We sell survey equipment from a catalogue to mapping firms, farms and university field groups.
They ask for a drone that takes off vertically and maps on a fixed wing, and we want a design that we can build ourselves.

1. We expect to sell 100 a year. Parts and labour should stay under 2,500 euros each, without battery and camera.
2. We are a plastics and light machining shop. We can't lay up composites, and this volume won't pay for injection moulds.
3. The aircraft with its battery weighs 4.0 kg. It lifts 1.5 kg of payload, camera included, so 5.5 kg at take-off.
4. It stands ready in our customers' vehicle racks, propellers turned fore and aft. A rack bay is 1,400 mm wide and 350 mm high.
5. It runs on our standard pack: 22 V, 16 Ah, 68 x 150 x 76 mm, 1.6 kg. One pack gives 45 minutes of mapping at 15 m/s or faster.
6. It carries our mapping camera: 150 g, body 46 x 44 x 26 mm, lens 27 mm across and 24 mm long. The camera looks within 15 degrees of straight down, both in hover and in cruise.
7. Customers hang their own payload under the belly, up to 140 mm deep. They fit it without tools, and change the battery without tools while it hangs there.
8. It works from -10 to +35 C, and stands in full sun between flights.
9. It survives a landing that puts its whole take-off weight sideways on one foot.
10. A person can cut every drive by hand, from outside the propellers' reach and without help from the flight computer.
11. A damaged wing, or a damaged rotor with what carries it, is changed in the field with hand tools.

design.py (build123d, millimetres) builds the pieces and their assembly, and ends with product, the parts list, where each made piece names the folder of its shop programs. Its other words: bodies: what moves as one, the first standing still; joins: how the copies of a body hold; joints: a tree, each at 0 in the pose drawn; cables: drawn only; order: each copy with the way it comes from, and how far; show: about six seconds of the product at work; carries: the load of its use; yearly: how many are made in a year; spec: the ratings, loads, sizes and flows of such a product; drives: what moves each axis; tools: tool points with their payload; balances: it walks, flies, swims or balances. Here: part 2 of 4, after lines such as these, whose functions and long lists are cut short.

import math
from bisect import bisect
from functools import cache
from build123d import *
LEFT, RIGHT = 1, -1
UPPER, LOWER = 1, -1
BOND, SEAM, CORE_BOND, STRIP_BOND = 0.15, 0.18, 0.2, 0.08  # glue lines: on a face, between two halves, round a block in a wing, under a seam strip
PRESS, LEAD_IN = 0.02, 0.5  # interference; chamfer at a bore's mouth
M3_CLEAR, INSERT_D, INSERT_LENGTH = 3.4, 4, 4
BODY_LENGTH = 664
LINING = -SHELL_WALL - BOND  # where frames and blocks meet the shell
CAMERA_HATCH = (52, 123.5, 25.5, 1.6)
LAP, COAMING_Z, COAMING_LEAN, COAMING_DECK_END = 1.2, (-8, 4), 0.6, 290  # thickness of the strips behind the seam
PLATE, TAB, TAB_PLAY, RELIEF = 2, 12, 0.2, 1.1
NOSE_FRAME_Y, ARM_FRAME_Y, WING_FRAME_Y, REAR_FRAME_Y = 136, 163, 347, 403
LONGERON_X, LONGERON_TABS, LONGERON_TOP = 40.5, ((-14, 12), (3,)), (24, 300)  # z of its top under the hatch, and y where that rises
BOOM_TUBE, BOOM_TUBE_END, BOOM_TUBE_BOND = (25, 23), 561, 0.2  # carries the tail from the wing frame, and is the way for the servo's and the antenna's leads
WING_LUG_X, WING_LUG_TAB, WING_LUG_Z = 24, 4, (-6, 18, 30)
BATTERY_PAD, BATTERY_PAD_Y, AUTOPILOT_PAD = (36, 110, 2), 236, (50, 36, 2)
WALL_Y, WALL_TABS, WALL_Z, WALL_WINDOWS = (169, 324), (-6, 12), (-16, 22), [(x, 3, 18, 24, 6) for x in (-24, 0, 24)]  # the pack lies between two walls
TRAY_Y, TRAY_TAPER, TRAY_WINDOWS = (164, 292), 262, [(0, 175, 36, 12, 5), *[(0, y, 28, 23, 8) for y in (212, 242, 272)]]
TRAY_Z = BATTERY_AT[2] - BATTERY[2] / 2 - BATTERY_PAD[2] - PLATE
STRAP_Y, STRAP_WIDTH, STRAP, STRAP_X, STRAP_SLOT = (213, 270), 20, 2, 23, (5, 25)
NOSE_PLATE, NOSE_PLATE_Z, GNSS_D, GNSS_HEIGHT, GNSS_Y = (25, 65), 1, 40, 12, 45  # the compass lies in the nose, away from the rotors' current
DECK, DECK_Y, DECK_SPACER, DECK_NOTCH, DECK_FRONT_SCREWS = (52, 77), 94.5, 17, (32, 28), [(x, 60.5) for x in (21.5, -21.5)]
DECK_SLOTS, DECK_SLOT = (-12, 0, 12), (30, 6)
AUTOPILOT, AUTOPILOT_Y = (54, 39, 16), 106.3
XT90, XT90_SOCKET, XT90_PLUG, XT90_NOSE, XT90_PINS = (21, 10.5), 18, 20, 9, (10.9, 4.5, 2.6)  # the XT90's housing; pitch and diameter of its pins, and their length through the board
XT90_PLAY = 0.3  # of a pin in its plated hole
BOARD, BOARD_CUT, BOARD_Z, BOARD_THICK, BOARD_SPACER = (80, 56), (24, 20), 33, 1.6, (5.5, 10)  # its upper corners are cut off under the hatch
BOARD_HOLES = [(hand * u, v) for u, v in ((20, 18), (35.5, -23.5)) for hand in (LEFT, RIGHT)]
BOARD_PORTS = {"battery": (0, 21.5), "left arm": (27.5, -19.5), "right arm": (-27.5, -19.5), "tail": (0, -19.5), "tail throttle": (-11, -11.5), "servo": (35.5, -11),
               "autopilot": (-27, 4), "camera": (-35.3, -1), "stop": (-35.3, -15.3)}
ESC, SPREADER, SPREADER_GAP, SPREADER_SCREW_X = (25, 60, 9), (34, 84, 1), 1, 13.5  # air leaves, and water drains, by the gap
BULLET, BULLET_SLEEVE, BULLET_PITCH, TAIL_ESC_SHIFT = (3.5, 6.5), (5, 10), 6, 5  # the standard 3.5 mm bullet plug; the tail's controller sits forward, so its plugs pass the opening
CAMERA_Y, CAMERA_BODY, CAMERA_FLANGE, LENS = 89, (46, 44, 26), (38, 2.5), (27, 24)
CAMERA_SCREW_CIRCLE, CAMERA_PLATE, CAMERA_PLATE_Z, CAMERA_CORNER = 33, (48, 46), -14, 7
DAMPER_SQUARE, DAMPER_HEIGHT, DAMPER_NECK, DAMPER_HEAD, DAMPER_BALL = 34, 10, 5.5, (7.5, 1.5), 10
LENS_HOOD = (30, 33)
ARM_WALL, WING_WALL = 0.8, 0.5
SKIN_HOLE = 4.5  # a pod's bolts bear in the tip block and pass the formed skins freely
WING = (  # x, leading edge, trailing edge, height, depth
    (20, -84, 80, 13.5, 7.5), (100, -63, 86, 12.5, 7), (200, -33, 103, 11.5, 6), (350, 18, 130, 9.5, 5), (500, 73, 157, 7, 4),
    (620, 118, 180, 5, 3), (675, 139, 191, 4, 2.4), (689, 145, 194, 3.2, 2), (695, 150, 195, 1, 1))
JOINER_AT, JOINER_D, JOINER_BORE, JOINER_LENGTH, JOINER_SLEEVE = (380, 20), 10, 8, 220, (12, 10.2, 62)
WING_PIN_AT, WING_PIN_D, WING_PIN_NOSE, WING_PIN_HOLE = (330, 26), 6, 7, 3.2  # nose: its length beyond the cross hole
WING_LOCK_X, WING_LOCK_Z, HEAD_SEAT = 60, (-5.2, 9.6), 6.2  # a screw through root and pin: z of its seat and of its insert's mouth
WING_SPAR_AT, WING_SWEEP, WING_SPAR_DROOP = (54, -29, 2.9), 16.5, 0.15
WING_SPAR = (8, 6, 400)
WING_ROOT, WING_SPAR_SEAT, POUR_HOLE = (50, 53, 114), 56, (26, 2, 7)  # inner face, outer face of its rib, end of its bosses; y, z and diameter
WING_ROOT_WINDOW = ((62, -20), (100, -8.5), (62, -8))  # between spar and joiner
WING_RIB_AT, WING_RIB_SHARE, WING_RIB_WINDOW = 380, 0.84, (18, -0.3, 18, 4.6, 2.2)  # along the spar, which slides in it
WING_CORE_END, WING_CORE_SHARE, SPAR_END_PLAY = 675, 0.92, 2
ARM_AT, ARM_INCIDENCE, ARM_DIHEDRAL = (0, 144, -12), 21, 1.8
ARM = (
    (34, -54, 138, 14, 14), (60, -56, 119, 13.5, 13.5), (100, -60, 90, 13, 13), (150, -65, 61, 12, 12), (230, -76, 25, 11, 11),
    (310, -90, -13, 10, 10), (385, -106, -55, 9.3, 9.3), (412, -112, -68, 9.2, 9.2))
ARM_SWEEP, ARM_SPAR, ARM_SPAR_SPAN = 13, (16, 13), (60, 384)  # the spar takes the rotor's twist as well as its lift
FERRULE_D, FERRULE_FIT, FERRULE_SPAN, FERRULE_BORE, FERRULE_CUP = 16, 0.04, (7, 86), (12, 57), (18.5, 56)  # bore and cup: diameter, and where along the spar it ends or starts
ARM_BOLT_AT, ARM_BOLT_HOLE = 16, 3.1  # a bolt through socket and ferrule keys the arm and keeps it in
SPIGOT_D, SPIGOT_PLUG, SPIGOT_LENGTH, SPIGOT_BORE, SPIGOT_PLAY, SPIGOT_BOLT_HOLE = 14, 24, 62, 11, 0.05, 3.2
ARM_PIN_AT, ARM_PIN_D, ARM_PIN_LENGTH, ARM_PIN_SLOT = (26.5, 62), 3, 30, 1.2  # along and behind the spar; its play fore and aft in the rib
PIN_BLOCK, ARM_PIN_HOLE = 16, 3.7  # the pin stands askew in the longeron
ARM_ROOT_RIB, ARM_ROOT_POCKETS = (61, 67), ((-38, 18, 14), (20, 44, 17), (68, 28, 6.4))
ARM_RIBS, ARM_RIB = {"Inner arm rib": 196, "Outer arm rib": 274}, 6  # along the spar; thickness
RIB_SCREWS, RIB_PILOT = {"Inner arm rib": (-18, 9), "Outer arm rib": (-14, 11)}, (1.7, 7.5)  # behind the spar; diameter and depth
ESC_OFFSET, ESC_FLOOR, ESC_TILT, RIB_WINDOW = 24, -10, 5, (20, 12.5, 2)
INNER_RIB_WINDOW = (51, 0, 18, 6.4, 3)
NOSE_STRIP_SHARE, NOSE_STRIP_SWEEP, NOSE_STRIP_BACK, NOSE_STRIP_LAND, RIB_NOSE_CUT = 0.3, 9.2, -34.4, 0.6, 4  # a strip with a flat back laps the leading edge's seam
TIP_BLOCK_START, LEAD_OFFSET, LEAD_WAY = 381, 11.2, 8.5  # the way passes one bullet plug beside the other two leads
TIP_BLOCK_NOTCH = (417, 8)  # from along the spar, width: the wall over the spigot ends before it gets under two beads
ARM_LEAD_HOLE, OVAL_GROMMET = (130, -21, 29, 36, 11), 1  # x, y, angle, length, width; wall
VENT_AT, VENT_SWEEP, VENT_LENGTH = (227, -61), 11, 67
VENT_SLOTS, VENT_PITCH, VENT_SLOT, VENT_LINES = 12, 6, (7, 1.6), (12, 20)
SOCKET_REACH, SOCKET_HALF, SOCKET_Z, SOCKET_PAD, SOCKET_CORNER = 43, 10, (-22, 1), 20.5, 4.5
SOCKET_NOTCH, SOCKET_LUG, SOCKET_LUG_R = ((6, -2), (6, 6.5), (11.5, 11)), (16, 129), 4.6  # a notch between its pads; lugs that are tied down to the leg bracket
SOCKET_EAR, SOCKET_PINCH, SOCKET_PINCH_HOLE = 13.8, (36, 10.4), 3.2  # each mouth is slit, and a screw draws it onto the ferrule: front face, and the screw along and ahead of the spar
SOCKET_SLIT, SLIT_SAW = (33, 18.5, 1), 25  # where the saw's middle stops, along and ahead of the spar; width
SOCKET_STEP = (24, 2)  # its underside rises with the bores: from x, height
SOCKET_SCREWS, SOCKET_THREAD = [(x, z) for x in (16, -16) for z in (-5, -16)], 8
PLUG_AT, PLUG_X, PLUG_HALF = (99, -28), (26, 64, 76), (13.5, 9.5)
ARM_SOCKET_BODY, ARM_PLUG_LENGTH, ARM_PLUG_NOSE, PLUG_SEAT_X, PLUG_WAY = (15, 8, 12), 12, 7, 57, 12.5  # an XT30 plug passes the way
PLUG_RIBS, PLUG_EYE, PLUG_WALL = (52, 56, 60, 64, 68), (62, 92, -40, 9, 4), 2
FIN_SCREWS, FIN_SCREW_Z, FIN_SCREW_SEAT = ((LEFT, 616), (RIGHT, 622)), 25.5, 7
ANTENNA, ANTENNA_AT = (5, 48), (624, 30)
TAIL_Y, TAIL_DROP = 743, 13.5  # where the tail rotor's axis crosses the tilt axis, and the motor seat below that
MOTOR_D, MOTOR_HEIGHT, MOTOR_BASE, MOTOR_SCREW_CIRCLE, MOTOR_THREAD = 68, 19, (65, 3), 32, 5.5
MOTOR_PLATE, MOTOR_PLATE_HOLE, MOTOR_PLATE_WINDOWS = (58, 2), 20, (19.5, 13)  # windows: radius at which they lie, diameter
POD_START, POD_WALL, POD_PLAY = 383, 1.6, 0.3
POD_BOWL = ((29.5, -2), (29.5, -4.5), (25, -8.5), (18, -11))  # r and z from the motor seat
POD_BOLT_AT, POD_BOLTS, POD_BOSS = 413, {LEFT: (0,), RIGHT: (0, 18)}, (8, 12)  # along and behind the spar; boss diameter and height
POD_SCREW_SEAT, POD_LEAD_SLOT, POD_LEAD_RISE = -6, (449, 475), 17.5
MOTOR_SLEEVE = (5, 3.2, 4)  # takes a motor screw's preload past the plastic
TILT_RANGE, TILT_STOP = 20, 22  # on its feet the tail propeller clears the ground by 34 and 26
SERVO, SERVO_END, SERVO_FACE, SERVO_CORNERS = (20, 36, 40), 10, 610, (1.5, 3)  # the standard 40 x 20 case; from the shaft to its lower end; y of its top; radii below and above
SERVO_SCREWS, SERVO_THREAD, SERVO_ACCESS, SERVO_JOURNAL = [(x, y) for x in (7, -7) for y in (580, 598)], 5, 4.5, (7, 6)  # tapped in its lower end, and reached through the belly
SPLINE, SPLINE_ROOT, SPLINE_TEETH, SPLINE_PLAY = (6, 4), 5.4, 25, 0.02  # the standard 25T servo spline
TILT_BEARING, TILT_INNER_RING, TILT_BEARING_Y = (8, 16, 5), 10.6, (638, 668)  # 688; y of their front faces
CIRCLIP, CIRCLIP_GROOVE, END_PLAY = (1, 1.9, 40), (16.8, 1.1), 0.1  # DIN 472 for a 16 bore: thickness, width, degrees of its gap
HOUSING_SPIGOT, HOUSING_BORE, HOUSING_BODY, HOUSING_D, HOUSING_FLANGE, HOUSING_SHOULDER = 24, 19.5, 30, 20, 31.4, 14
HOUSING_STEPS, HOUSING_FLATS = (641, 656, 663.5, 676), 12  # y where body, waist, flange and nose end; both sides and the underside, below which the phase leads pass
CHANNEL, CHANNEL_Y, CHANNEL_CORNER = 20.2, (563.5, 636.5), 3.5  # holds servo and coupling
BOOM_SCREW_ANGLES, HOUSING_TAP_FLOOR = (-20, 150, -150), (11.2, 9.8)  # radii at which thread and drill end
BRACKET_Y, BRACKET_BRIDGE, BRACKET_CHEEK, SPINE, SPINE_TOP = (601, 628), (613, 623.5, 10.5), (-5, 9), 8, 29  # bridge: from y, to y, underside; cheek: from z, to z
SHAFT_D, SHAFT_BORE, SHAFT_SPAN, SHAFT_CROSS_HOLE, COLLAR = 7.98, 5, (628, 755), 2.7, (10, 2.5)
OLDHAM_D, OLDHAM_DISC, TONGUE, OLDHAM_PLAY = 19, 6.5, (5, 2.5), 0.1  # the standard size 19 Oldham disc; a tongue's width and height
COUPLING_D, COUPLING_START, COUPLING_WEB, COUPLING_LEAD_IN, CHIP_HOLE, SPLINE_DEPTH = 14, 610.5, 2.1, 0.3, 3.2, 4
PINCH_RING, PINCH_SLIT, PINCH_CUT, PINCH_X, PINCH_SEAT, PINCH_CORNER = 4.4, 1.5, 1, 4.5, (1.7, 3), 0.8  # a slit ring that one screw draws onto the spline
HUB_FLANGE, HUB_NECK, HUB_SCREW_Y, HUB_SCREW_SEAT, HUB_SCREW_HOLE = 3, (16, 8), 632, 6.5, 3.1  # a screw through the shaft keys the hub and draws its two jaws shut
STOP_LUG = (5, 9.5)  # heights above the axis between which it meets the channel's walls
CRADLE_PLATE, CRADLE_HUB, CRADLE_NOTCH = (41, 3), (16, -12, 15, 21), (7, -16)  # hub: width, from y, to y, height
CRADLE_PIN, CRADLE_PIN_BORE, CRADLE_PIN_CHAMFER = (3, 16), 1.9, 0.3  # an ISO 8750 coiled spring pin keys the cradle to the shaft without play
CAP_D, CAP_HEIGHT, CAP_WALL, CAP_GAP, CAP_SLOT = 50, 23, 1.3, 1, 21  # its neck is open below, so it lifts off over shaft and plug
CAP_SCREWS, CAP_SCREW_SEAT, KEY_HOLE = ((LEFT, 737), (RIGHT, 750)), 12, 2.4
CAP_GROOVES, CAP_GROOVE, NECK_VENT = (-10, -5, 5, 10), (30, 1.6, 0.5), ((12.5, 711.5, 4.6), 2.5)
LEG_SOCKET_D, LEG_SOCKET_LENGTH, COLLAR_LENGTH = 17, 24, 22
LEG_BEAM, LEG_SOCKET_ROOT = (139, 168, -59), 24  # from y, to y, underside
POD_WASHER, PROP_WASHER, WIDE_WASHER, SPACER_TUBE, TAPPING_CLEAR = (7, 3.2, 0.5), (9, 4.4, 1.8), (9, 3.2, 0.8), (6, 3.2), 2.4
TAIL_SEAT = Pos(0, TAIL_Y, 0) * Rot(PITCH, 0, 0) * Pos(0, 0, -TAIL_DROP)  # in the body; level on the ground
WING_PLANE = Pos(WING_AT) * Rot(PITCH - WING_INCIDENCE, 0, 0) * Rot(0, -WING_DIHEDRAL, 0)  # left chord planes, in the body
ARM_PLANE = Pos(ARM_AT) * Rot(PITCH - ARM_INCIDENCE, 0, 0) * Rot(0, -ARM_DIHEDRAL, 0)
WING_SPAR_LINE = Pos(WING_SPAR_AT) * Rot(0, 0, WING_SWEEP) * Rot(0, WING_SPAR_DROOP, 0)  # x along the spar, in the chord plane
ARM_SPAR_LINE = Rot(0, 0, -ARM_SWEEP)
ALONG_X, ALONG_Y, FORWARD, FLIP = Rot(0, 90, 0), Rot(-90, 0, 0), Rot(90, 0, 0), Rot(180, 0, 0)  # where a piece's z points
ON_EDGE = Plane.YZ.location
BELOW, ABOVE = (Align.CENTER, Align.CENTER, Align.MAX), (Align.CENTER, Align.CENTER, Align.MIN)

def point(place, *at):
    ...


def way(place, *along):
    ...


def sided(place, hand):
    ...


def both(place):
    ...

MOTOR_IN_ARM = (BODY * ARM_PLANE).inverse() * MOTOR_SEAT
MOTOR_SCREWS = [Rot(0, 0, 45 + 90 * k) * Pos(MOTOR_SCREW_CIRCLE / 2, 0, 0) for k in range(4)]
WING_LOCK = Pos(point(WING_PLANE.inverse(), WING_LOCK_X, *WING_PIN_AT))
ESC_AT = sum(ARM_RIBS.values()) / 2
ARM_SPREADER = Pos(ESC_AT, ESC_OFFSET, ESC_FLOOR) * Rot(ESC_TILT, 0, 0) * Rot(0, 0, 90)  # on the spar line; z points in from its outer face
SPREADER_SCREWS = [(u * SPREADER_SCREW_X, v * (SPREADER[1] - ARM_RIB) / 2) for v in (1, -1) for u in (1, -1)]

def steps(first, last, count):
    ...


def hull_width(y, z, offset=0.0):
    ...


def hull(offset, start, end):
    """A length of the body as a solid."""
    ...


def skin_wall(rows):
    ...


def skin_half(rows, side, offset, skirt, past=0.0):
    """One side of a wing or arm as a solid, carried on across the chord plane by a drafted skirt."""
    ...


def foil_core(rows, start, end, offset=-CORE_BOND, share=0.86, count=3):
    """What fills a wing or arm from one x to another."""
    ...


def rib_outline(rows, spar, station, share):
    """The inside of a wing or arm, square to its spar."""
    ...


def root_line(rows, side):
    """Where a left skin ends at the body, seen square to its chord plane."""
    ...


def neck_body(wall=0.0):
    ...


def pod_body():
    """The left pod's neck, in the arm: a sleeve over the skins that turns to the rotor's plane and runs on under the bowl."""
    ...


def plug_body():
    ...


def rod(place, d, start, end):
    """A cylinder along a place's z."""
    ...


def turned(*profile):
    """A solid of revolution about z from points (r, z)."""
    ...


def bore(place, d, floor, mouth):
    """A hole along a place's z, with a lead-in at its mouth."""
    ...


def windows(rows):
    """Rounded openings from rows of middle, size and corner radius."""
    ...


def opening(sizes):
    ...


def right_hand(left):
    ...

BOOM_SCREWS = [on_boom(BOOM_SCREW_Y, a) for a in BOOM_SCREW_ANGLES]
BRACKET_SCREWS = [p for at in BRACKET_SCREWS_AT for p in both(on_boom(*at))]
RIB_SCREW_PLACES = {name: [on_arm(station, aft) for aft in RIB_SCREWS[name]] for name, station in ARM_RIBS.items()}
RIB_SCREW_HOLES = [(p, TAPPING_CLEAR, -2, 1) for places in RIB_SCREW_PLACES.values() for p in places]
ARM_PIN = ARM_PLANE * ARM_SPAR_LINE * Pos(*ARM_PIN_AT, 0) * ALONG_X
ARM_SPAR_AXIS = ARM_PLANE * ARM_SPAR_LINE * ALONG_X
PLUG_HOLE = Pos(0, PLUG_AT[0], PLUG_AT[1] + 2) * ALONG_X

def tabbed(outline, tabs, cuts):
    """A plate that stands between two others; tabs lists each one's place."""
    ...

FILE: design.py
def make_battery_wall():
    """Tabbed into both longerons, ahead of the pack and behind it."""
    outline = Pos(0, sum(WALL_Z) / 2) * Face.make_rect(2 * LONGERON_X - PLATE, WALL_Z[1] - WALL_Z[0])
    return tabbed(outline, [(hand * LONGERON_X, z) for hand in (LEFT, RIGHT) for z in WALL_TABS], windows(WALL_WINDOWS))


def make_wing_lug():
    front, rear, (floor, shoulder, top) = WING_FRAME_Y + PLATE / 2, REAR_FRAME_Y - PLATE / 2, WING_LUG_Z
    outline = Face(Wire.make_polygon([(front, floor), (rear, floor), (rear, shoulder), (JOINER_AT[0] + 6, top), (JOINER_AT[0] - 6, top), (front, shoulder)]))
    with BuildSketch() as cuts:
        add(windows([((front + rear) / 2, WING_LUG_TAB, rear - front - 14, 9, 4)]))
        with Locations(JOINER_AT):
            Circle(JOINER_SLEEVE[0] / 2 + 0.05)
    return tabbed(outline, [(WING_FRAME_Y, WING_LUG_TAB), (REAR_FRAME_Y, WING_LUG_TAB)], cuts.sketch)


def socket_outline():
    """The arm socket in plan, about the point where the spars' axes cross."""
    sweep, (lug_x, lug_y) = math.radians(SOCKET_SWEEP), (SOCKET_LUG[0], SOCKET_LUG[1] - ARM_AT[1])
    beside = lambda along, aft: (along * math.cos(sweep) + aft * math.sin(sweep), aft * math.cos(sweep) - along * math.sin(sweep))
    flank = lambda x, side: (x, side * SOCKET_HALF / math.cos(sweep) - x * math.tan(sweep))
    back = ARM_FRAME_Y - PLATE / 2 - ARM_AT[1]
    mouth = [beside(lug_x / math.cos(sweep) + SOCKET_LUG_R / 2, -SOCKET_EAR), beside(SOCKET_REACH, -SOCKET_EAR), beside(SOCKET_REACH, SOCKET_HALF)]
    half = [flank(SOCKET_NOTCH[0][0], -1), flank(lug_x, -1), *mouth, flank(SOCKET_PAD, 1), (SOCKET_PAD, back), (SOCKET_NOTCH[-1][0], back), *SOCKET_NOTCH[::-1]]
    with BuildSketch() as plan:
        Polygon(*half[::-1], *[(-x, y) for x, y in half], align=None)
        with Locations((lug_x, lug_y), (-lug_x, lug_y)):
            Circle(SOCKET_LUG_R)
        fillet([v for v in plan.vertices() if abs(v.X) < SOCKET_PAD + 1 and v.Y < back - 1], SOCKET_CORNER)
    return plan.sketch


SOCKET_PLACE = Pos(0, ARM_AT[1], 0)
SOCKET_SWEEP = -math.degrees(math.atan2(way(ARM_SPAR_AXIS, 0, 0, 1).Y, way(ARM_SPAR_AXIS, 0, 0, 1).X))
SOCKET_BORES = both(SOCKET_PLACE.inverse() * ARM_SPAR_AXIS)
SOCKET_TAPS = [*[Pos(x, ARM_FRAME_Y - PLATE / 2 - ARM_AT[1], z) * FORWARD for x, z in SOCKET_SCREWS],
               *[p for z, facing in zip(SOCKET_Z, (Pos(), FLIP)) for p in both(Pos(SOCKET_LUG[0], SOCKET_LUG[1] - ARM_AT[1], z) * facing)]]
SOCKET_TOP = Pos(0, 0, SOCKET_Z[1]) * Rot(0, 0, -SOCKET_SWEEP)  # x along the left spar
ARM_BOLTS, ARM_PINCH_SCREWS = both(SOCKET_TOP * Pos(ARM_BOLT_AT, 0, 0)), both(SOCKET_TOP * Pos(SOCKET_PINCH[0], -SOCKET_PINCH[1], 0))
SLIT_DEPTH = round(SOCKET_Z[1] - point(ARM_SPAR_AXIS, 0, 0, SOCKET_PINCH[0]).Z, 1)
SLITS = both(SOCKET_TOP * Pos(SOCKET_SLIT[0], -SOCKET_SLIT[1], -SLIT_DEPTH))
FERRULE_PLACE = Plane(ARM_SPAR_AXIS.position, x_dir=Vector(0, 0, 1).cross(way(ARM_SPAR_AXIS, 0, 0, 1)), z_dir=way(ARM_SPAR_AXIS, 0, 0, 1)).location
FERRULE_KEY = FERRULE_PLACE.inverse() * SOCKET_PLACE * ARM_BOLTS[0]


def make_arm_socket():
    high = SOCKET_Z[1] - SOCKET_Z[0]
    with BuildPart() as socket:
        with BuildSketch(Plane.XY.offset(SOCKET_Z[0])):
            add(socket_outline())
        extrude(amount=high)
        with Locations(*[(hand * (SOCKET_STEP[0] + SOCKET_REACH / 2), 0, SOCKET_Z[0]) for hand in (LEFT, RIGHT)]):
            Box(SOCKET_REACH, 2 * SOCKET_REACH, SOCKET_STEP[1], align=ABOVE, mode=Mode.SUBTRACT)
        add([bore(p, FERRULE_D, FERRULE_SPAN[0], SOCKET_REACH) for p in SOCKET_BORES], mode=Mode.SUBTRACT)
        add([rod(p, 3, 0, SOCKET_THREAD) for p in SOCKET_TAPS] + [rod(p, 2.5, 0, SOCKET_THREAD + 2) for p in SOCKET_TAPS], mode=Mode.SUBTRACT)
        add([rod(p, 3, -high / 2, 0) for p in ARM_BOLTS] + [rod(p, ARM_BOLT_HOLE, -high, -high / 2) for p in ARM_BOLTS], mode=Mode.SUBTRACT)
        add([rod(p, size, floor, 0) for p in ARM_PINCH_SCREWS for size, floor in ((SOCKET_PINCH_HOLE, -SLIT_DEPTH), (3, -high))], mode=Mode.SUBTRACT)
        for hand, place in zip((LEFT, RIGHT), SLITS):
            with BuildSketch(place):
                SlotCenterPoint((hand * SLIT_SAW / 2, 0), (0, 0), SLIT_SAW)
            extrude(amount=SOCKET_SLIT[2] / 2, both=True, mode=Mode.SUBTRACT)
    return socket.part


def make_arm_ferrule():
    """The spar is bonded in its cup. Its stem stops on the socket's floor, is keyed there by the arm bolt, and is clamped at the mouth."""
    (start, end), (inside, floor), (cup, shoulder), r, seat = FERRULE_SPAN, FERRULE_BORE, FERRULE_CUP, (FERRULE_D - FERRULE_FIT) / 2, ARM_SPAR[0] / 2 + 0.1
    with BuildPart() as ferrule:
        add(turned((0, floor), (inside / 2, floor), (inside / 2, start), (r - LEAD_IN, start), (r, start + LEAD_IN), (r, shoulder), (cup / 2 - LEAD_IN, shoulder), (cup / 2, shoulder + LEAD_IN),
                   (cup / 2, end), (seat + 0.3, end), (seat, end - 0.3), (seat, ARM_SPAR_SPAN[0]), (0, ARM_SPAR_SPAN[0])))
        add(rod(FERRULE_KEY, ARM_BOLT_HOLE, SOCKET_Z[0] - SOCKET_Z[1], 0), mode=Mode.SUBTRACT)
    return ferrule.part


@cache
def make_left_pin_block():
    at = point(ARM_PIN, 0, 0, 8)
    with BuildPart() as block:
        with BuildSketch(Plane.YZ.offset(LONGERON_X + PLATE / 2)):
            with Locations((at.Y, at.Z)):
                RectangleRounded(PIN_BLOCK, PIN_BLOCK - 4, 3)
        extrude(amount=20)
        add(hull(LINING, at.Y - PIN_BLOCK, at.Y + PIN_BLOCK), mode=Mode.INTERSECT)
        add(rod(ARM_PIN, ARM_PIN_D + 0.2, -4, 30), mode=Mode.SUBTRACT)
    return block.part


def make_right_pin_block():
    return right_hand(make_left_pin_block())


WING_PIN = Pos(0, *WING_PIN_AT) * ALONG_X
WING_PIN_HOLES = [WING_PIN.inverse() * p for p in both(WING_PLANE * WING_LOCK)]


def make_wing_pin():
    with BuildPart() as pin:
        Cylinder(WING_PIN_D / 2, 2 * (WING_LOCK_X + WING_PIN_NOSE))
        chamfer(pin.edges().filter_by(GeomType.CIRCLE), 2 * LEAD_IN)
        with Locations(*WING_PIN_HOLES):
            Hole(WING_PIN_HOLE / 2)
    return pin.part


# Battery bay and camera


def flat(size, corner, thickness, holes=(), hole=M3_CLEAR, cuts=None):
    with BuildPart() as plate:
        with BuildSketch():
            RectangleRounded(*size, corner)
            for at in holes:
                with Locations(at):
                    Circle(hole / 2, mode=Mode.SUBTRACT)
            if cuts:
                add(cuts, mode=Mode.SUBTRACT)
        extrude(amount=thickness)
    return plate.part


def case(size, corner=2):
    """A plain block that stands on z = 0."""
    return flat(size[:2], corner, size[2])


DECK_SCREWS = DECK_FRONT_SCREWS + [(hand * SOCKET_LUG[0], SOCKET_LUG[1]) for hand in (LEFT, RIGHT)]


def make_battery_tray():
    """Bonded under the pack, between the longerons and to the belly; the straps pass through its slots."""
    (front, rear), inner = TRAY_Y, LONGERON_X - PLATE / 2
    half = [(inner, front), (inner, TRAY_TAPER), (hull_width(rear, TRAY_Z, LINING), rear)]
    with BuildPart() as tray:
        with BuildSketch():
            Polygon(*half, *[(-x, y) for x, y in half[::-1]], align=None)
            add(windows(TRAY_WINDOWS), mode=Mode.SUBTRACT)
            with Locations(*[(hand * STRAP_X, y) for hand in (LEFT, RIGHT) for y in STRAP_Y]):
                SlotOverall(*STRAP_SLOT[::-1], rotation=90, mode=Mode.SUBTRACT)
        extrude(amount=PLATE)
    return tray.part


def make_nose_plate():
    """Bonded across the seam; carries the satellite receiver and the front of the deck."""
    edge = [(hull_width(y, PLATE / 2, LINING), y) for y in steps(*NOSE_PLATE, 4)]
    with BuildPart() as plate:
        with BuildSketch():
            with BuildLine():
                Spline(*edge)
                Polyline((0, edge[0][1]), edge[0])
                Polyline(edge[-1], (0, edge[-1][1]))
                mirror(about=Plane.YZ)
            make_face()
            with Locations((0, GNSS_Y)):
                Circle(GNSS_D / 4, mode=Mode.SUBTRACT)
            with Locations(*DECK_FRONT_SCREWS):
                Circle(M3_CLEAR / 2, mode=Mode.SUBTRACT)
        extrude(amount=-PLATE)
    return plate.part


def make_avionics_deck():
    """Forked at the front, to leave the satellite receiver its sky."""
    cuts = [(x, AUTOPILOT_Y - DECK_Y, DECK_SLOT[1], DECK_SLOT[0], DECK_SLOT[1] / 2 - 0.1) for x in DECK_SLOTS] + [(0, -DECK[1] / 2, DECK_NOTCH[0], 2 * DECK_NOTCH[1], 6)]
    return flat(DECK, 4, PLATE, [(x, y - DECK_Y) for x, y in DECK_SCREWS], cuts=windows(cuts))


def make_battery_pad():
    return case(BATTERY_PAD, 4)


def make_autopilot_pad():
    return case(AUTOPILOT_PAD, 4)


def board_outline():
    (wide, high), (u, v) = BOARD, BOARD_CUT
    half = [(wide / 2, -high / 2), (wide / 2, high / 2 - v), (wide / 2 - u, high / 2)]
    return [*half, *[(-x, y) for x, y in half[::-1]]]


def make_power_board():
    with BuildPart() as board:
        with BuildSketch():
            Polygon(*board_outline(), align=None)
            with Locations(*BOARD_HOLES):
                Circle(1.6, mode=Mode.SUBTRACT)
            with Locations(BOARD_PORTS["battery"]):
                with GridLocations(XT90_PINS[0], 0, 2, 1):
                    Circle((XT90_PINS[1] + XT90_PLAY) / 2, mode=Mode.SUBTRACT)
        extrude(amount=BOARD_THICK)
    return board.part


DAMPERS = [(u * DAMPER_SQUARE / 2, v * DAMPER_SQUARE / 2) for u in (1, -1) for v in (1, -1)]
CAMERA_SCREWS = [Rot(0, 0, 90 * k) * Pos(CAMERA_SCREW_CIRCLE / 2, 0, 0) for k in range(4)]


def make_camera_plate():
    with BuildSketch() as cuts:
        Circle(LENS[0] / 2 + 0.2)
        with Locations(*CAMERA_SCREWS):
            Circle(1.1)
    return flat(CAMERA_PLATE, CAMERA_CORNER, PLATE, DAMPERS, DAMPER_NECK, cuts.sketch)


def make_camera_cradle():
    """A deck for the dampers, on a lens hood that is bonded to the hatch."""
    deck = CAMERA_PLATE_Z - DAMPER_HEIGHT
    with BuildPart() as cradle:
        with BuildSketch(Plane.XY.offset(deck)):
            with Locations((0, CAMERA_Y)):
                Circle(LENS_HOOD[1] / 2)
        extrude(amount=-30)
        add(hull(LINING, *CAMERA_HATCH[:2]), mode=Mode.INTERSECT)
        with Locations((0, CAMERA_Y, deck - PLATE)):
            add(flat(CAMERA_PLATE, CAMERA_CORNER, PLATE, DAMPERS, DAMPER_NECK))
            Hole(LENS_HOOD[0] / 2)
    return cradle.part


# Wings and arms


def skin_cuts(rows, side, hand=LEFT):
    """The holes and slots of a skin, as on the left."""
    with BuildSketch() as cuts:
        if rows is WING and side == LOWER:
            with Locations(tuple(WING_LOCK.position)[:2]):
                Circle(HEAD_SEAT / 2)
        if rows is ARM:
            with Locations(*[ARM_SPAR_LINE * Pos(POD_BOLT_AT, aft) for aft in POD_BOLTS[hand]]):
                Circle(SKIN_HOLE / 2)
            if side == LOWER:
                with Locations(ARM_LEAD_HOLE[:2]):
                    SlotOverall(*ARM_LEAD_HOLE[3:], rotation=ARM_LEAD_HOLE[2])
                with Locations(ARM_SPAR_LINE * Pos(ESC_AT, ESC_OFFSET)):
                    RectangleRounded(SPREADER[1] + 2 * SPREADER_GAP, SPREADER[0] + 2 * SPREADER_GAP, 2 + SPREADER_GAP)
            else:
                with Locations(Pos(VENT_AT) * Rot(0, 0, -VENT_SWEEP)):
                    with GridLocations(VENT_PITCH, 0, VENT_SLOTS, 1):
                        SlotOverall(*VENT_SLOT, rotation=90)
                    with Locations(*[(0, y) for y in VENT_LINES]):
                        SlotOverall(VENT_LENGTH, VENT_SLOT[1])
    return cuts.sketch if rows is ARM or side == LOWER else None


def skin_core(rows, side):
    return skin_half(rows, side, 0.0, 4.0, 0.5)

@cache
def bare_skin(rows, side):
    line = root_line(rows, side)
    (front_x, front), (rear_x, rear) = line[0], line[-1]
    with BuildPart() as panel:
        add(skin_half(rows, side, skin_wall(rows), 2.0))
        add(skin_core(rows, side), mode=Mode.SUBTRACT)
        split(bisect_by=Plane.XY.offset(side * SEAM / 2), keep=Keep.TOP if side == UPPER else Keep.BOTTOM)
        with BuildSketch():
            with BuildLine():
                Spline(*line)
                Polyline(line[-1], (rear_x, rear + 40), (0, rear + 40), (0, front - 40), (front_x, front - 40), line[0])
            make_face()
        extrude(amount=30, both=True, mode=Mode.SUBTRACT)
    return panel.part


def skin(rows, side, hand):
    with BuildPart() as panel:
        add(bare_skin(rows, side))
        if cuts := skin_cuts(rows, side, hand):
            extrude(cuts, amount=30, both=True, mode=Mode.SUBTRACT)
        if rows is ARM and side == UPPER:
            add([rod(*hole) for hole in RIB_SCREW_HOLES], mode=Mode.SUBTRACT)
    return panel.part if hand == LEFT else right_hand(panel.part)


def make_left_upper_wing_skin():
    return skin(WING, UPPER, LEFT)


def make_left_lower_wing_skin():
    return skin(WING, LOWER, LEFT)


def make_right_upper_wing_skin():
    return skin(WING, UPPER, RIGHT)


def make_right_lower_wing_skin():
    return skin(WING, LOWER, RIGHT)


def make_left_upper_arm_skin():
    return skin(ARM, UPPER, LEFT)


def make_left_lower_arm_skin():
    return skin(ARM, LOWER, LEFT)


def make_right_upper_arm_skin():
    return skin(ARM, UPPER, RIGHT)


def make_right_lower_arm_skin():
    return skin(ARM, LOWER, RIGHT)


WING_JOINER_AXIS, WING_PIN_AXIS = [WING_PLANE.inverse() * Pos(0, *at) * ALONG_X for at in (JOINER_AT, WING_PIN_AT)]
WING_LOCK_AXIS = Pos(WING_LOCK.position.X, WING_LOCK.position.Y, 0)


def wing_root_plan():
    """The root rib, a boss for the pin, and one block that holds both joiner and spar."""
    _, outer, end = WING_ROOT
    spar, joiner = Pos(WING_SPAR_AT[:2]) * Rot(0, 0, WING_SWEEP), WING_JOINER_AXIS.position.Y + JOINER_D / 2 + 2.5
    ahead = [tuple(point(spar, along, -WING_SPAR[0] / 2 - 2.5, 0))[:2] for along in (-6, WING_SPAR_SEAT)]
    with BuildSketch() as plan:
        Rectangle(outer, 300, align=(Align.MIN, Align.CENTER))
        with Locations((0, WING_PIN_AXIS.position.Y)):
            Rectangle(WING_LOCK_X + WING_PIN_NOSE + 3, WING_PIN_D + 7, align=(Align.MIN, Align.CENTER))
        Polygon(*ahead, (end - 0.1, joiner - JOINER_D - 5), (end - 0.1, joiner), (ahead[0][0], joiner), align=None)
    return plan.sketch


@cache
def make_left_wing_root():
    (inner, _, end), (seat, mouth), (y, z, pour) = WING_ROOT, WING_LOCK_Z, POUR_HOLE
    with BuildPart() as root:
        add(foil_core(WING, inner, end))
        extrude(wing_root_plan(), amount=20, both=True, mode=Mode.INTERSECT)
        with BuildSketch():
            Polygon(*WING_ROOT_WINDOW, align=None)
        extrude(amount=20, both=True, mode=Mode.SUBTRACT)
        add([bore(WING_JOINER_AXIS, JOINER_D + 0.2, JOINER_LENGTH / 2 + 0.2, inner), bore(WING_PIN_AXIS, WING_PIN_D + 0.2, WING_LOCK_X + WING_PIN_NOSE + 1, inner - 0.3),
             rod(WING_SPAR_LINE * ALONG_X, WING_SPAR[0] + 0.2, 0, 70), rod(Pos(0, y, z) * ALONG_X, pour, 0, end)], mode=Mode.SUBTRACT)
        add([rod(WING_LOCK_AXIS, M3_CLEAR, seat, mouth), rod(WING_LOCK_AXIS, HEAD_SEAT, -15, seat), rod(WING_LOCK_AXIS, INSERT_D, mouth - INSERT_LENGTH, 15)], mode=Mode.SUBTRACT)
    return root.part


def make_right_wing_root():
    return right_hand(make_left_wing_root())


def rib(rows, spar, station, share, cuts=None, thickness=PLATE):
    with BuildPart() as plate:
        with BuildSketch():
            add(rib_outline(rows, spar, station + thickness / 2, share))
            if cuts:
                add(cuts, mode=Mode.SUBTRACT)
        extrude(amount=thickness / 2, both=True)
    return plate.part


def spar_hole(d, openings=()):
    with BuildSketch() as cuts:
        Circle(d / 2 + 0.05)
        if openings:
            add(windows(openings))
    return cuts.sketch


def make_middle_wing_rib():
    return rib(WING, WING_SPAR_LINE, WING_RIB_AT, WING_RIB_SHARE, spar_hole(WING_SPAR[0] + 0.1, [WING_RIB_WINDOW]))


@cache
def make_left_wing_core():
    """Poured through the root while the wing lies in its jig; it bonds to both skins, and the waxed spar slides in it."""
    with BuildPart() as core:
        add(foil_core(WING, WING_ROOT[1] + BOND, WING_CORE_END, -0.1, WING_CORE_SHARE, 32))
        extrude(offset(wing_root_plan(), BOND, kind=Kind.INTERSECTION, mode=Mode.PRIVATE), amount=20, both=True, mode=Mode.SUBTRACT)
        with BuildSketch(WING_SPAR_LINE * Pos(WING_RIB_AT, 0, 0) * ON_EDGE):
            Rectangle(200, 40)
            add(windows([WING_RIB_WINDOW]), mode=Mode.SUBTRACT)
        extrude(amount=PLATE / 2 + BOND, both=True, mode=Mode.SUBTRACT)
        add(rod(WING_SPAR_LINE * ALONG_X, WING_SPAR[0] + 0.1, 0, WING_SPAR[2] + SPAR_END_PLAY), mode=Mode.SUBTRACT)
    return core.part


def make_right_wing_core():
    return right_hand(make_left_wing_core())


NOSE_STRIP_PLACE = Rot(0, 0, -NOSE_STRIP_SWEEP)


def make_arm_nose_strip():
    """Bonded behind the leading edge, from root rib to tip block; the same either way up."""
    with BuildPart() as strip:
        add(NOSE_STRIP_PLACE.inverse() * foil_core(ARM, ARM_ROOT_RIB[1] + BOND, TIP_BLOCK_START - BOND, -BOND, NOSE_STRIP_SHARE, 12))
        add(NOSE_STRIP_PLACE.inverse() * foil_core(ARM, ARM_ROOT_RIB[1] + 3, TIP_BLOCK_START - 3, -BOND - LAP, NOSE_STRIP_SHARE, 12), mode=Mode.SUBTRACT)
        split(bisect_by=Plane.XZ.offset(NOSE_STRIP_LAND - NOSE_STRIP_BACK))
        extrude(strip.faces().sort_by(Axis.Y)[-1], amount=NOSE_STRIP_LAND)
    return strip.part


def arm_rib(name, cuts=None):
    """Slides on the spar, and is screwed to the skin beside the vents; one end of the heat spreader is screwed under it."""
    (wide, high, radius), (pilot, depth) = RIB_WINDOW, RIB_PILOT
    back = (ARM_SPAR_LINE * Pos(ARM_RIBS[name], 0, 0) * ON_EDGE).inverse()
    hatch = back * ARM_SPAR_LINE * ARM_SPREADER
    with BuildPart() as carrier:
        add(rib(ARM, ARM_SPAR_LINE, ARM_RIBS[name], 0.88, cuts, ARM_RIB))
        with Locations((carrier.part.bounding_box().min.X, 0, 0)):
            Box(2 * RIB_NOSE_CUT, 40, 40, mode=Mode.SUBTRACT)
        with BuildSketch(Pos(ESC_OFFSET, ESC_FLOOR) * Rot(0, 0, ESC_TILT) * Pos(0, SPREADER[2])):
            Rectangle(SPREADER[0], 4, align=(Align.CENTER, Align.MIN))
        extrude(amount=ARM_RIB / 2, both=True)
        with BuildSketch(Pos(ESC_OFFSET, ESC_FLOOR) * Rot(0, 0, ESC_TILT) * Pos(0, SPREADER[2])):
            Rectangle(SPREADER[0] + SPREADER_GAP, 10, align=(Align.CENTER, Align.MAX))
            RectangleRounded(wide, 2 * high, radius)
        extrude(amount=ARM_RIB, both=True, mode=Mode.SUBTRACT)
        Hole(ARM_SPAR[0] / 2 + 0.15)
        add([rod(back * p, pilot, -depth, 0) for p in RIB_SCREW_PLACES[name]] + [rod(hatch * Pos(*at), pilot, 0, depth) for at in SPREADER_SCREWS], mode=Mode.SUBTRACT)
    return carrier.part


def make_inner_arm_rib():
    return arm_rib("Inner arm rib", windows([INNER_RIB_WINDOW]))


def make_outer_arm_rib():
    return arm_rib("Outer arm rib")


PHASE_SOCKETS = [Pos(k * BULLET_PITCH, ESC[1] / 2, ESC[2] / 2) * ALONG_Y for k in (-1, 0, 1)]


def make_heat_spreader():
    """A speed controller's hatch."""
    return flat(SPREADER[:2], 2, SPREADER[2], SPREADER_SCREWS, TAPPING_CLEAR)


def make_arm_root_rib():
    """Slides on the ferrule and, by a slot, on the pin; the same either way up, so it fits both arms."""
    (inner, outer), pin = ARM_ROOT_RIB, ARM_PLANE.inverse() * ARM_PIN
    with BuildPart() as root:
        add(foil_core(ARM, inner, outer))
        with BuildSketch(Plane.YZ.offset(inner + 1.6)):
            add(windows([(y, 0, wide, high, 3) for y, wide, high in ARM_ROOT_POCKETS]))
        extrude(amount=outer - inner, mode=Mode.SUBTRACT)
        add(rod(ARM_SPAR_LINE * ALONG_X, FERRULE_CUP[0] + 0.3, 40, 100), mode=Mode.SUBTRACT)
        with BuildSketch(pin):
            SlotOverall(ARM_PIN_D + 0.2 + ARM_PIN_SLOT, ARM_PIN_D + 0.2, rotation=90)
        extrude(amount=50, mode=Mode.SUBTRACT)
        chamfer([edge for edge in root.edges(Select.LAST) if abs(edge.center().X - inner) < 0.01], LEAD_IN)
    return root.part


def lead_way(start, end):
    """The passage for the phase leads, beside the spar."""
    return rod(ARM_SPAR_LINE * Pos(0, LEAD_OFFSET, 0) * ALONG_X, LEAD_WAY, start, end)


def make_arm_tip_block():
    """Bonded on the spigot and to both skins."""
    with BuildPart() as block:
        add(foil_core(ARM, TIP_BLOCK_START, ARM[-1][0], share=0.93))
        add([rod(ARM_SPAR_LINE * ALONG_X, SPIGOT_D + 0.2, 370, 440), lead_way(370, 440)], mode=Mode.SUBTRACT)
        with Locations(ARM_SPAR_LINE * Pos(POD_BOLT_AT, LEAD_OFFSET / 2, 0)):
            Box(100, LEAD_OFFSET, LEAD_WAY - 1, mode=Mode.SUBTRACT)
        with Locations(ARM_SPAR_LINE * Pos(TIP_BLOCK_NOTCH[0] + 10, 0, 0)):
            Box(20, TIP_BLOCK_NOTCH[1], 20, mode=Mode.SUBTRACT)
        with Locations(*[ARM_SPAR_LINE * Pos(POD_BOLT_AT, aft) for aft in POD_BOLTS[RIGHT]]):
            Hole(M3_CLEAR / 2)
    return block.part


def make_pod_spigot():
    """Bonded in the spar's end."""
    plug, stem, inside = ARM_SPAR[1] / 2 - SPIGOT_PLAY, SPIGOT_D / 2 - SPIGOT_PLAY, SPIGOT_BORE / 2
    with BuildPart() as spigot:
        add(turned((inside, -SPIGOT_PLUG), (plug - 0.4, -SPIGOT_PLUG), (plug, 0.4 - SPIGOT_PLUG), (plug, 0), (stem, 0), (stem, SPIGOT_LENGTH - 0.8), (stem - 0.8, SPIGOT_LENGTH), (inside, SPIGOT_LENGTH)))
        with Locations(Pos(0, 0, POD_BOLT_AT - ARM_SPAR_SPAN[1]) * ALONG_X):
            Hole(SPIGOT_BOLT_HOLE / 2)
    return spigot.part


def pod(hand):
    """About the motor seat, as on the left."""
    arm, (slot_start, slot_end), spigot_end = MOTOR_IN_ARM.inverse(), POD_LEAD_SLOT, ARM_SPAR_SPAN[1] + SPIGOT_LENGTH + 0.5
    spar = arm * ARM_SPAR_LINE
    bolts = [spar * Pos(POD_BOLT_AT, aft) for aft in POD_BOLTS[hand]]
    with BuildPart() as tip:
        add(arm * pod_body())
        add(turned((0, POD_BOWL[0][1]), *POD_BOWL, (0, POD_BOWL[-1][1])))
        add([rod(p, POD_BOSS[0], -POD_BOSS[1], POD_BOSS[1]) for p in bolts])
        add(rod(Pos(), MOTOR_D + 2, -MOTOR_PLATE[1], 20), mode=Mode.SUBTRACT)
        add(arm * foil_core(ARM, POD_START - 1, ARM[-1][0] + POD_PLAY, ARM_WALL + POD_PLAY, 1.02), mode=Mode.SUBTRACT)
        add([rod(spar * ALONG_X, SPIGOT_D + 0.2, POD_BOLT_AT, spigot_end), arm * lead_way(POD_BOLT_AT, slot_end - LEAD_WAY)], mode=Mode.SUBTRACT)
        with Locations(spar * Pos((POD_BOLT_AT + spigot_end) / 2, LEAD_OFFSET / 2, 0)):
            Box(spigot_end - POD_BOLT_AT - 0.2, LEAD_OFFSET, LEAD_WAY - 1, mode=Mode.SUBTRACT)
        with BuildSketch(spar * Pos((slot_start + slot_end) / 2, LEAD_OFFSET, 1)):
            SlotOverall(slot_end - slot_start, LEAD_WAY + 0.4)
        extrude(amount=20, mode=Mode.SUBTRACT)
        add([rod(p, M3_CLEAR, -20, 20) for p in bolts], mode=Mode.SUBTRACT)
        add([rod(p, MOTOR_SLEEVE[0] + 0.2, -20, 0) for p in MOTOR_SCREWS] + [rod(p, WIDE_WASHER[0] + 0.5, -30, POD_SCREW_SEAT) for p in MOTOR_SCREWS], mode=Mode.SUBTRACT)
    return tip.part


def make_left_pod():
    return pod(LEFT)


def make_right_pod():
    return right_hand(pod(RIGHT))


MOTOR_LEAD_AT = point(MOTOR_IN_ARM.inverse() * ARM_SPAR_LINE, POD_LEAD_SLOT[1] - 5, LEAD_OFFSET, POD_LEAD_RISE)


def make_motor_plate():
    """Notched for the phase leads; turned over, it fits the right pod."""
    with BuildPart() as plate:
        with BuildSketch():
            Circle(MOTOR_PLATE[0] / 2)
            Circle(MOTOR_PLATE_HOLE / 2, mode=Mode.SUBTRACT)
            with Locations(*MOTOR_SCREWS):
                Circle(M3_CLEAR / 2, mode=Mode.SUBTRACT)
            with PolarLocations(MOTOR_PLATE_WINDOWS[0], 3, -90, 270):
                Circle(MOTOR_PLATE_WINDOWS[1] / 2, mode=Mode.SUBTRACT)
            with Locations((MOTOR_LEAD_AT.X - 7, MOTOR_LEAD_AT.Y)):
                SlotOverall(22, 9, mode=Mode.SUBTRACT)
        extrude(amount=MOTOR_PLATE[1] / 2, both=True)
    return plate.part


@cache
def make_left_plug_housing():
    wide, high, _ = ARM_SOCKET_BODY
    x, y, z, outside, inside = PLUG_EYE
    with BuildPart() as housing:
        add(plug_body())
        with BuildSketch(Plane.XZ.offset(-y)):
            with Locations((x, z)):
                Circle(outside / 2)
                Circle(inside / 2, mode=Mode.SUBTRACT)
        extrude(amount=1.25, both=True)
        for x in PLUG_RIBS:
            with BuildSketch(Plane.YZ.offset(x)):
                with Locations((PLUG_AT[0] - PLUG_HALF[0] / 2, PLUG_AT[1] - 2)):
                    RectangleRounded(PLUG_HALF[0] + 1.4, PLUG_HALF[1] + 2, 4)
            extrude(amount=1.4)
        add(hull(BOND, PLUG_AT[0] - 25, PLUG_AT[0] + 25), mode=Mode.SUBTRACT)
        with BuildSketch(Plane.YZ.offset(PLUG_SEAT_X)):
            with Locations(PLUG_AT):
                RectangleRounded(wide + 0.2, high + 0.2, 2)
        extrude(amount=30, mode=Mode.SUBTRACT)
        add(rod(PLUG_HOLE * Pos(0.5, 0, 0), PLUG_WAY, 20, PLUG_SEAT_X + 0.01), mode=Mode.SUBTRACT)
        with BuildSketch(Plane.YZ.offset(PLUG_SEAT_X - PLUG_WALL)):
            with Locations(PLUG_AT):
                RectangleRounded(*[2 * (half - PLUG_WALL) for half in PLUG_HALF], 6.5)
        extrude(amount=-PLUG_SEAT_X, mode=Mode.SUBTRACT)
    return housing.part


def make_right_plug_housing():
    return right_hand(make_left_plug_housing())


# Tail tilt

HOUSING_START, CIRCLIP_Y = BOOM_TUBE_END - HOUSING_SPIGOT, TILT_BEARING_Y[1] + TILT_BEARING[2] + END_PLAY
COUPLING_FLANGE = PINCH_RING + PINCH_CUT
COUPLING_LENGTH = COUPLING_FLANGE + COUPLING_WEB
DISC_Y = COUPLING_START + COUPLING_LENGTH + OLDHAM_PLAY
HUB_Y = DISC_Y + OLDHAM_DISC + OLDHAM_PLAY
COUPLING_PLACE, DISC_PLACE, HUB_PLACE = [Pos(0, y, 0) * ALONG_Y for y in (COUPLING_START, DISC_Y, HUB_Y)]
PINCH_SCREW, HUB_SCREW = Pos(PINCH_X, -PINCH_SEAT[1], PINCH_RING / 2) * FORWARD, Pos(0, -HUB_SCREW_SEAT, HUB_SCREW_Y - HUB_Y) * FORWARD
SERVO_SCREW_SEATS = [Pos(x, y, -HOUSING_FLATS) * FLIP for x, y in SERVO_SCREWS]


def housing_tap(place, radius):
    """How far below the boom's outer face a radius lies."""
    return radius - math.hypot(place.position.X, place.position.Z)


def housing_profile():
    """Radius and y: outside from the front, then the bearings' bore from the rear."""
    (body_end, waist_end, flange_end, nose), (groove, wide) = HOUSING_STEPS, CIRCLIP_GROOVE
    spigot, body, wall, flange, seat = (BOOM_TUBE[1] - BOOM_TUBE_BOND) / 2, HOUSING_BODY / 2, HOUSING_D / 2, HOUSING_FLANGE / 2, TILT_BEARING[1] / 2
    outside = [(spigot - LEAD_IN, HOUSING_START), (spigot, HOUSING_START + LEAD_IN), (spigot, BOOM_TUBE_END), (body, BOOM_TUBE_END), (body, body_end), (wall, body_end), (wall, waist_end),
               (flange, waist_end), (flange, flange_end), (wall, flange_end), (wall, nose)]
    inside = [(seat + 0.4, nose), (seat, nose - 0.4), (seat, CIRCLIP_Y + CIRCLIP[0]), (groove / 2, CIRCLIP_Y + CIRCLIP[0]), (groove / 2, CIRCLIP_Y + CIRCLIP[0] - wide),
              (seat, CIRCLIP_Y + CIRCLIP[0] - wide), (seat, TILT_BEARING_Y[0]), (0, TILT_BEARING_Y[0])]
    return outside, inside


def channel():
    return opening((*CHANNEL_Y, CHANNEL / 2, CHANNEL_CORNER))


def make_tilt_housing():
    """One piece for servo and both bearings. Its spigot is bonded in the boom tube, and its flange in both shells as their end ring."""
    outside, inside = housing_profile()
    with BuildPart() as housing:
        add(ALONG_Y * turned((0, HOUSING_START), *outside, *inside))
        add([rod(ALONG_Y, HOUSING_BORE, HOUSING_START, CHANNEL_Y[0] + CHANNEL_CORNER), rod(ALONG_Y, HOUSING_SHOULDER, CHANNEL_Y[1] - CHANNEL_CORNER, TILT_BEARING_Y[0])], mode=Mode.SUBTRACT)
        extrude(Pos(0, 0, -SERVO_END) * channel(), amount=HOUSING_BODY, mode=Mode.SUBTRACT)
        with Locations(*[(hand * (HOUSING_FLATS + 5), HOUSING_STEPS[0], 0) for hand in (LEFT, RIGHT)]):
            Box(10, HOUSING_STEPS[0] - HOUSING_START, HOUSING_BODY, align=(Align.CENTER, Align.MAX, Align.CENTER), mode=Mode.SUBTRACT)
        split(bisect_by=Plane.XY.offset(-HOUSING_FLATS))
        add([rod(p, size, housing_tap(p, floor), 0) for p in BOOM_SCREWS for size, floor in zip((2, 1.6), HOUSING_TAP_FLOOR)], mode=Mode.SUBTRACT)
        add([rod(p, 2.2, SERVO_END - HOUSING_FLATS, 0) for p in SERVO_SCREW_SEATS] + [rod(p, TAPPING_CLEAR, -10, 0) for p in BRACKET_SCREWS], mode=Mode.SUBTRACT)
    return housing.part


def shaft_profile():
    """Two collars lie between the bearings' inner rings."""
    r, (collar, wide), end = SHAFT_D / 2, COLLAR, SHAFT_SPAN[1] - SHAFT_SPAN[0]
    front, rear = TILT_BEARING_Y[0] + TILT_BEARING[2] - SHAFT_SPAN[0], TILT_BEARING_Y[1] - SHAFT_SPAN[0]
    collars = [at for z in (front, rear - wide) for at in ((r, z), (collar / 2, z), (collar / 2, z + wide), (r, z + wide))]
    return [(r - 0.4, 0), (r, 0.4), *collars, (r, end - 0.4), (r - 0.4, end)]


SHAFT_HOLES = [(Pos(0, 0, HUB_SCREW_Y - SHAFT_SPAN[0]) * FORWARD, HUB_SCREW_HOLE), *[(Pos(0, 0, y - SHAFT_SPAN[0]) * ALONG_X, SHAFT_CROSS_HOLE) for _, y in CAP_SCREWS],
               (Pos(0, 0, TAIL_Y - SHAFT_SPAN[0]) * ALONG_X, CRADLE_PIN[0])]


def make_tilt_shaft():
    with BuildPart() as shaft:
        add(turned((SHAFT_BORE / 2, 0), *shaft_profile(), (SHAFT_BORE / 2, SHAFT_SPAN[1] - SHAFT_SPAN[0])))
        for place, d in SHAFT_HOLES:
            with Locations(place):
                Hole(d / 2)
    return shaft.part


SPLINE_PILOT = SPLINE_ROOT + 2 * SPLINE_PLAY


def spline_outline(play=0.0):
    return [(round(p.X, 3), round(p.Y, 3)) for k in range(2 * SPLINE_TEETH) for p in [point(Rot(0, 0, 180 * k / SPLINE_TEETH), ((SPLINE_ROOT if k % 2 else SPLINE[0]) + play) / 2, 0)]]


def tongue(rotation):
    with BuildSketch() as plan:
        Circle(OLDHAM_D / 2)
        Rectangle(2 * OLDHAM_D, TONGUE[0], rotation=rotation, mode=Mode.INTERSECT)
    return plan.sketch


def make_servo_coupling():
    """Clamped on the servo's spline. Its tongue slides upright in the disc, and the shaft hub's across it, so only torque reaches the servo."""
    ring, flange, spline = COUPLING_D / 2, OLDHAM_D / 2, SPLINE_PILOT / 2
    with BuildPart() as coupling:
        add(turned((spline + COUPLING_LEAD_IN, 0), (ring, 0), (ring, COUPLING_FLANGE), (flange, COUPLING_FLANGE), (flange, COUPLING_LENGTH), (0, COUPLING_LENGTH),
                   (0, SPLINE_DEPTH), (spline, SPLINE_DEPTH), (spline, COUPLING_LEAD_IN)))
        extrude(Pos(0, 0, COUPLING_LENGTH) * tongue(90), amount=TONGUE[1])
        Hole(CHIP_HOLE / 2)
        with BuildSketch():
            Polygon(*spline_outline(SPLINE_PLAY), align=None)
        extrude(amount=SPLINE_DEPTH, mode=Mode.SUBTRACT)
        with BuildSketch():
            Rectangle(COUPLING_D, PINCH_SLIT, align=(Align.MIN, Align.CENTER))
            with Locations((PINCH_SEAT[0], -PINCH_SEAT[1])):
                RectangleRounded(COUPLING_D, COUPLING_D, PINCH_CORNER, align=(Align.MIN, Align.MAX))
        extrude(amount=PINCH_RING, mode=Mode.SUBTRACT)
        with Locations((0, 0, PINCH_RING)):
            Box(COUPLING_D, COUPLING_D + 2, PINCH_CUT, align=(Align.MIN, Align.CENTER, Align.MIN), mode=Mode.SUBTRACT)
        add([rod(PINCH_SCREW, 2.2, -PINCH_SEAT[1], 0), rod(PINCH_SCREW, 2, -COUPLING_D, 0)], mode=Mode.SUBTRACT)
    return coupling.part


def hub_flange():
    """With the lug whose flanks lie against the channel's walls at the stops."""
    low, high = [tuple(point(Rot(0, 0, -TILT_STOP), CHANNEL / 2, -z, 0))[:2] for z in STOP_LUG]
    with BuildSketch() as plan:
        Circle(OLDHAM_D / 2)
        half = [(math.sqrt((OLDHAM_D / 2) ** 2 - 4), -2), low, high]
        Polygon(*half[::-1], *[(-x, y) for x, y in half], align=None)
    return plan.sketch


def make_shaft_hub():
    (neck, length), rear = HUB_NECK, HUB_FLANGE + HUB_NECK[1]
    with BuildPart() as hub:
        extrude(hub_flange(), amount=HUB_FLANGE)
        extrude(tongue(0), amount=-TONGUE[1])
        add(rod(Pos(), neck, HUB_FLANGE, rear))
        add(bore(Pos(), TILT_BEARING[0], HUB_FLANGE, rear), mode=Mode.SUBTRACT)
        with BuildSketch(Plane.XY.offset(HUB_FLANGE)):
            Rectangle(2 * neck, PINCH_SLIT)
            with Locations((0, -HUB_SCREW_SEAT)):
                Rectangle(neck, neck, align=(Align.CENTER, Align.MAX))
        extrude(amount=length, mode=Mode.SUBTRACT)
        add([rod(HUB_SCREW, HUB_SCREW_HOLE, -HUB_SCREW_SEAT, 0), rod(HUB_SCREW, 3, -neck, 0)], mode=Mode.SUBTRACT)
    return hub.part


def make_servo_bracket():
    """Straddles the housing: two cheeks that lap the seam and tie the shells to it, and a spine for the fin's screws and the antenna."""
    (front, rear), (start, end, under), (low, high) = BRACKET_Y, BRACKET_BRIDGE, BRACKET_CHEEK
    with BuildPart() as bracket:
        with BuildSketch(Plane.YZ):
            Polygon((front, low), (rear, low), (rear, high), (end, high), (end, SPINE_TOP), (start, SPINE_TOP), (start, high), (front, high), align=None)
        extrude(amount=HOUSING_BODY, both=True)
        add(hull(LINING, front - 10, rear + 10), mode=Mode.INTERSECT)
        with BuildSketch(Plane.XZ.offset(-rear)):
            Circle(HOUSING_BODY / 2 + BOND)
            with Locations((0, -HOUSING_BODY)):
                Rectangle(2 * HOUSING_BODY, HOUSING_BODY, align=(Align.CENTER, Align.MIN))
            Rectangle(2 * (HOUSING_FLATS + BOND), 2 * HOUSING_BODY, mode=Mode.INTERSECT)
            with Locations((0, under)):
                Rectangle(CHANNEL - 1, HOUSING_BODY, align=(Align.CENTER, Align.MIN), mode=Mode.SUBTRACT)
        extrude(amount=rear - front, mode=Mode.SUBTRACT)
        with Locations((0, (start + rear) / 2, HOUSING_BODY / 2)):
            Box(SPINE, rear - start, SPINE_TOP - HOUSING_BODY / 2, align=ABOVE)
        add(rod(Pos(0, *ANTENNA_AT), ANTENNA[0] + 2.6, -2, 7))
        add([rod(Pos(0, y, FIN_SCREW_Z) * ALONG_X, RIB_PILOT[0], -SPINE, SPINE) for _, y in FIN_SCREWS] + [rod(p, RIB_PILOT[0], -7, 0) for p in BRACKET_SCREWS], mode=Mode.SUBTRACT)
        add(bore(Pos(0, *ANTENNA_AT), ANTENNA[0] + 0.2, 0, 7), mode=Mode.SUBTRACT)
    return bracket.part


CRADLE_BORE = TAIL_SEAT.inverse() * Pos(0, TAIL_Y, 0) * ALONG_Y
CRADLE_SCREW_AXIS = TAIL_SEAT.inverse() * Pos(0, TAIL_Y, 0)
CRADLE_PIN_AXIS = CRADLE_SCREW_AXIS * ALONG_X
CAP_SCREW_AXES = [sided(TAIL_SEAT.inverse() * Pos(0, y, 0) * ALONG_X, hand) for hand, y in CAP_SCREWS]


def cradle_plate():
    with BuildSketch() as plan:
        Circle(CRADLE_PLATE[0] / 2)
        with Locations((0, CRADLE_NOTCH[1] - 10)):
            SlotOverall(20, CRADLE_NOTCH[0], rotation=90, mode=Mode.SUBTRACT)
    return plan.sketch


def cradle_hub():
    wide, front, rear, _ = CRADLE_HUB
    return windows([(0, (front + rear) / 2, wide, rear - front, 2)])


def make_tail_cradle():
    half = CRADLE_HUB[0] / 2
    with BuildPart() as cradle:
        extrude(cradle_plate(), amount=CRADLE_PLATE[1])
        extrude(cradle_hub(), amount=CRADLE_HUB[3])
        with Locations(*MOTOR_SCREWS):
            Hole(M3_CLEAR / 2)
        add([rod(CRADLE_BORE, TILT_BEARING[0], -20, 18), rod(CRADLE_SCREW_AXIS, 3, 0, 12)], mode=Mode.SUBTRACT)
        add([rod(p, 2.7, 0, half + 1) for p in CAP_SCREW_AXES] + [rod(p, 2.5, -half - 1, 0) for p in CAP_SCREW_AXES], mode=Mode.SUBTRACT)
        with Locations(CRADLE_PIN_AXIS):
            Hole(CRADLE_PIN[0] / 2)
    return cradle.part

def make_tail_cap():
    """About the motor seat: a drum over the cradle, and a neck to the boom."""
    body, r, floor = TAIL_SEAT.inverse(), CAP_D / 2, 0.3
    with BuildPart() as cap:
        Cylinder(r, CAP_HEIGHT, rotation=(0, 0, 90), align=ABOVE)
        fillet(cap.edges().sort_by(Axis.Z)[-1], 2)
        add(body * neck_body())
        add([rod(Pos(), CAP_D - 2 * CAP_WALL, -5, CAP_HEIGHT - CAP_WALL), body * neck_body(CAP_WALL)], mode=Mode.SUBTRACT)
        add([rod(p, 8, CRADLE_HUB[0] / 2 + 0.1, r).intersect(rod(Pos(), CAP_D - CAP_WALL, 0, CAP_HEIGHT))[0] for p in CAP_SCREW_AXES])
        add([rod(p, 2.8, 0, r) for p in CAP_SCREW_AXES] + [rod(p, 5, CAP_SCREW_SEAT, r + 1) for p in CAP_SCREW_AXES], mode=Mode.SUBTRACT)
        add([rod(Pos(), MOTOR_D + 2, -10, floor), rod(CRADLE_SCREW_AXIS, KEY_HOLE, 0, 20)], mode=Mode.SUBTRACT)
        extrude(body * opening((BODY_LENGTH, TAIL_Y - CRADLE_HUB[2], CAP_SLOT / 2, 0.5)), amount=-CAP_D, mode=Mode.SUBTRACT)
        with BuildSketch(Plane.XY.offset(CAP_HEIGHT)):
            with Locations(*[(x, 0) for x in CAP_GROOVES]):
                SlotOverall(*CAP_GROOVE[:2], rotation=90)
        extrude(amount=-CAP_GROOVE[2], mode=Mode.SUBTRACT)
        add(rod(body * Pos(NECK_VENT[0]) * Rot(0, 45, 0), NECK_VENT[1], -4, 2), mode=Mode.SUBTRACT)
    return cap.part


# Landing gear


def leg_socket(grow=0.0):
    root, mouth = LEG_SOCKET_ROOT / 2 + grow, LEG_SOCKET_D / 2 + grow
    return turned((0, -16), (root, -16), (root, -4), (mouth, LEG_SOCKET_LENGTH), (0, LEG_SOCKET_LENGTH))
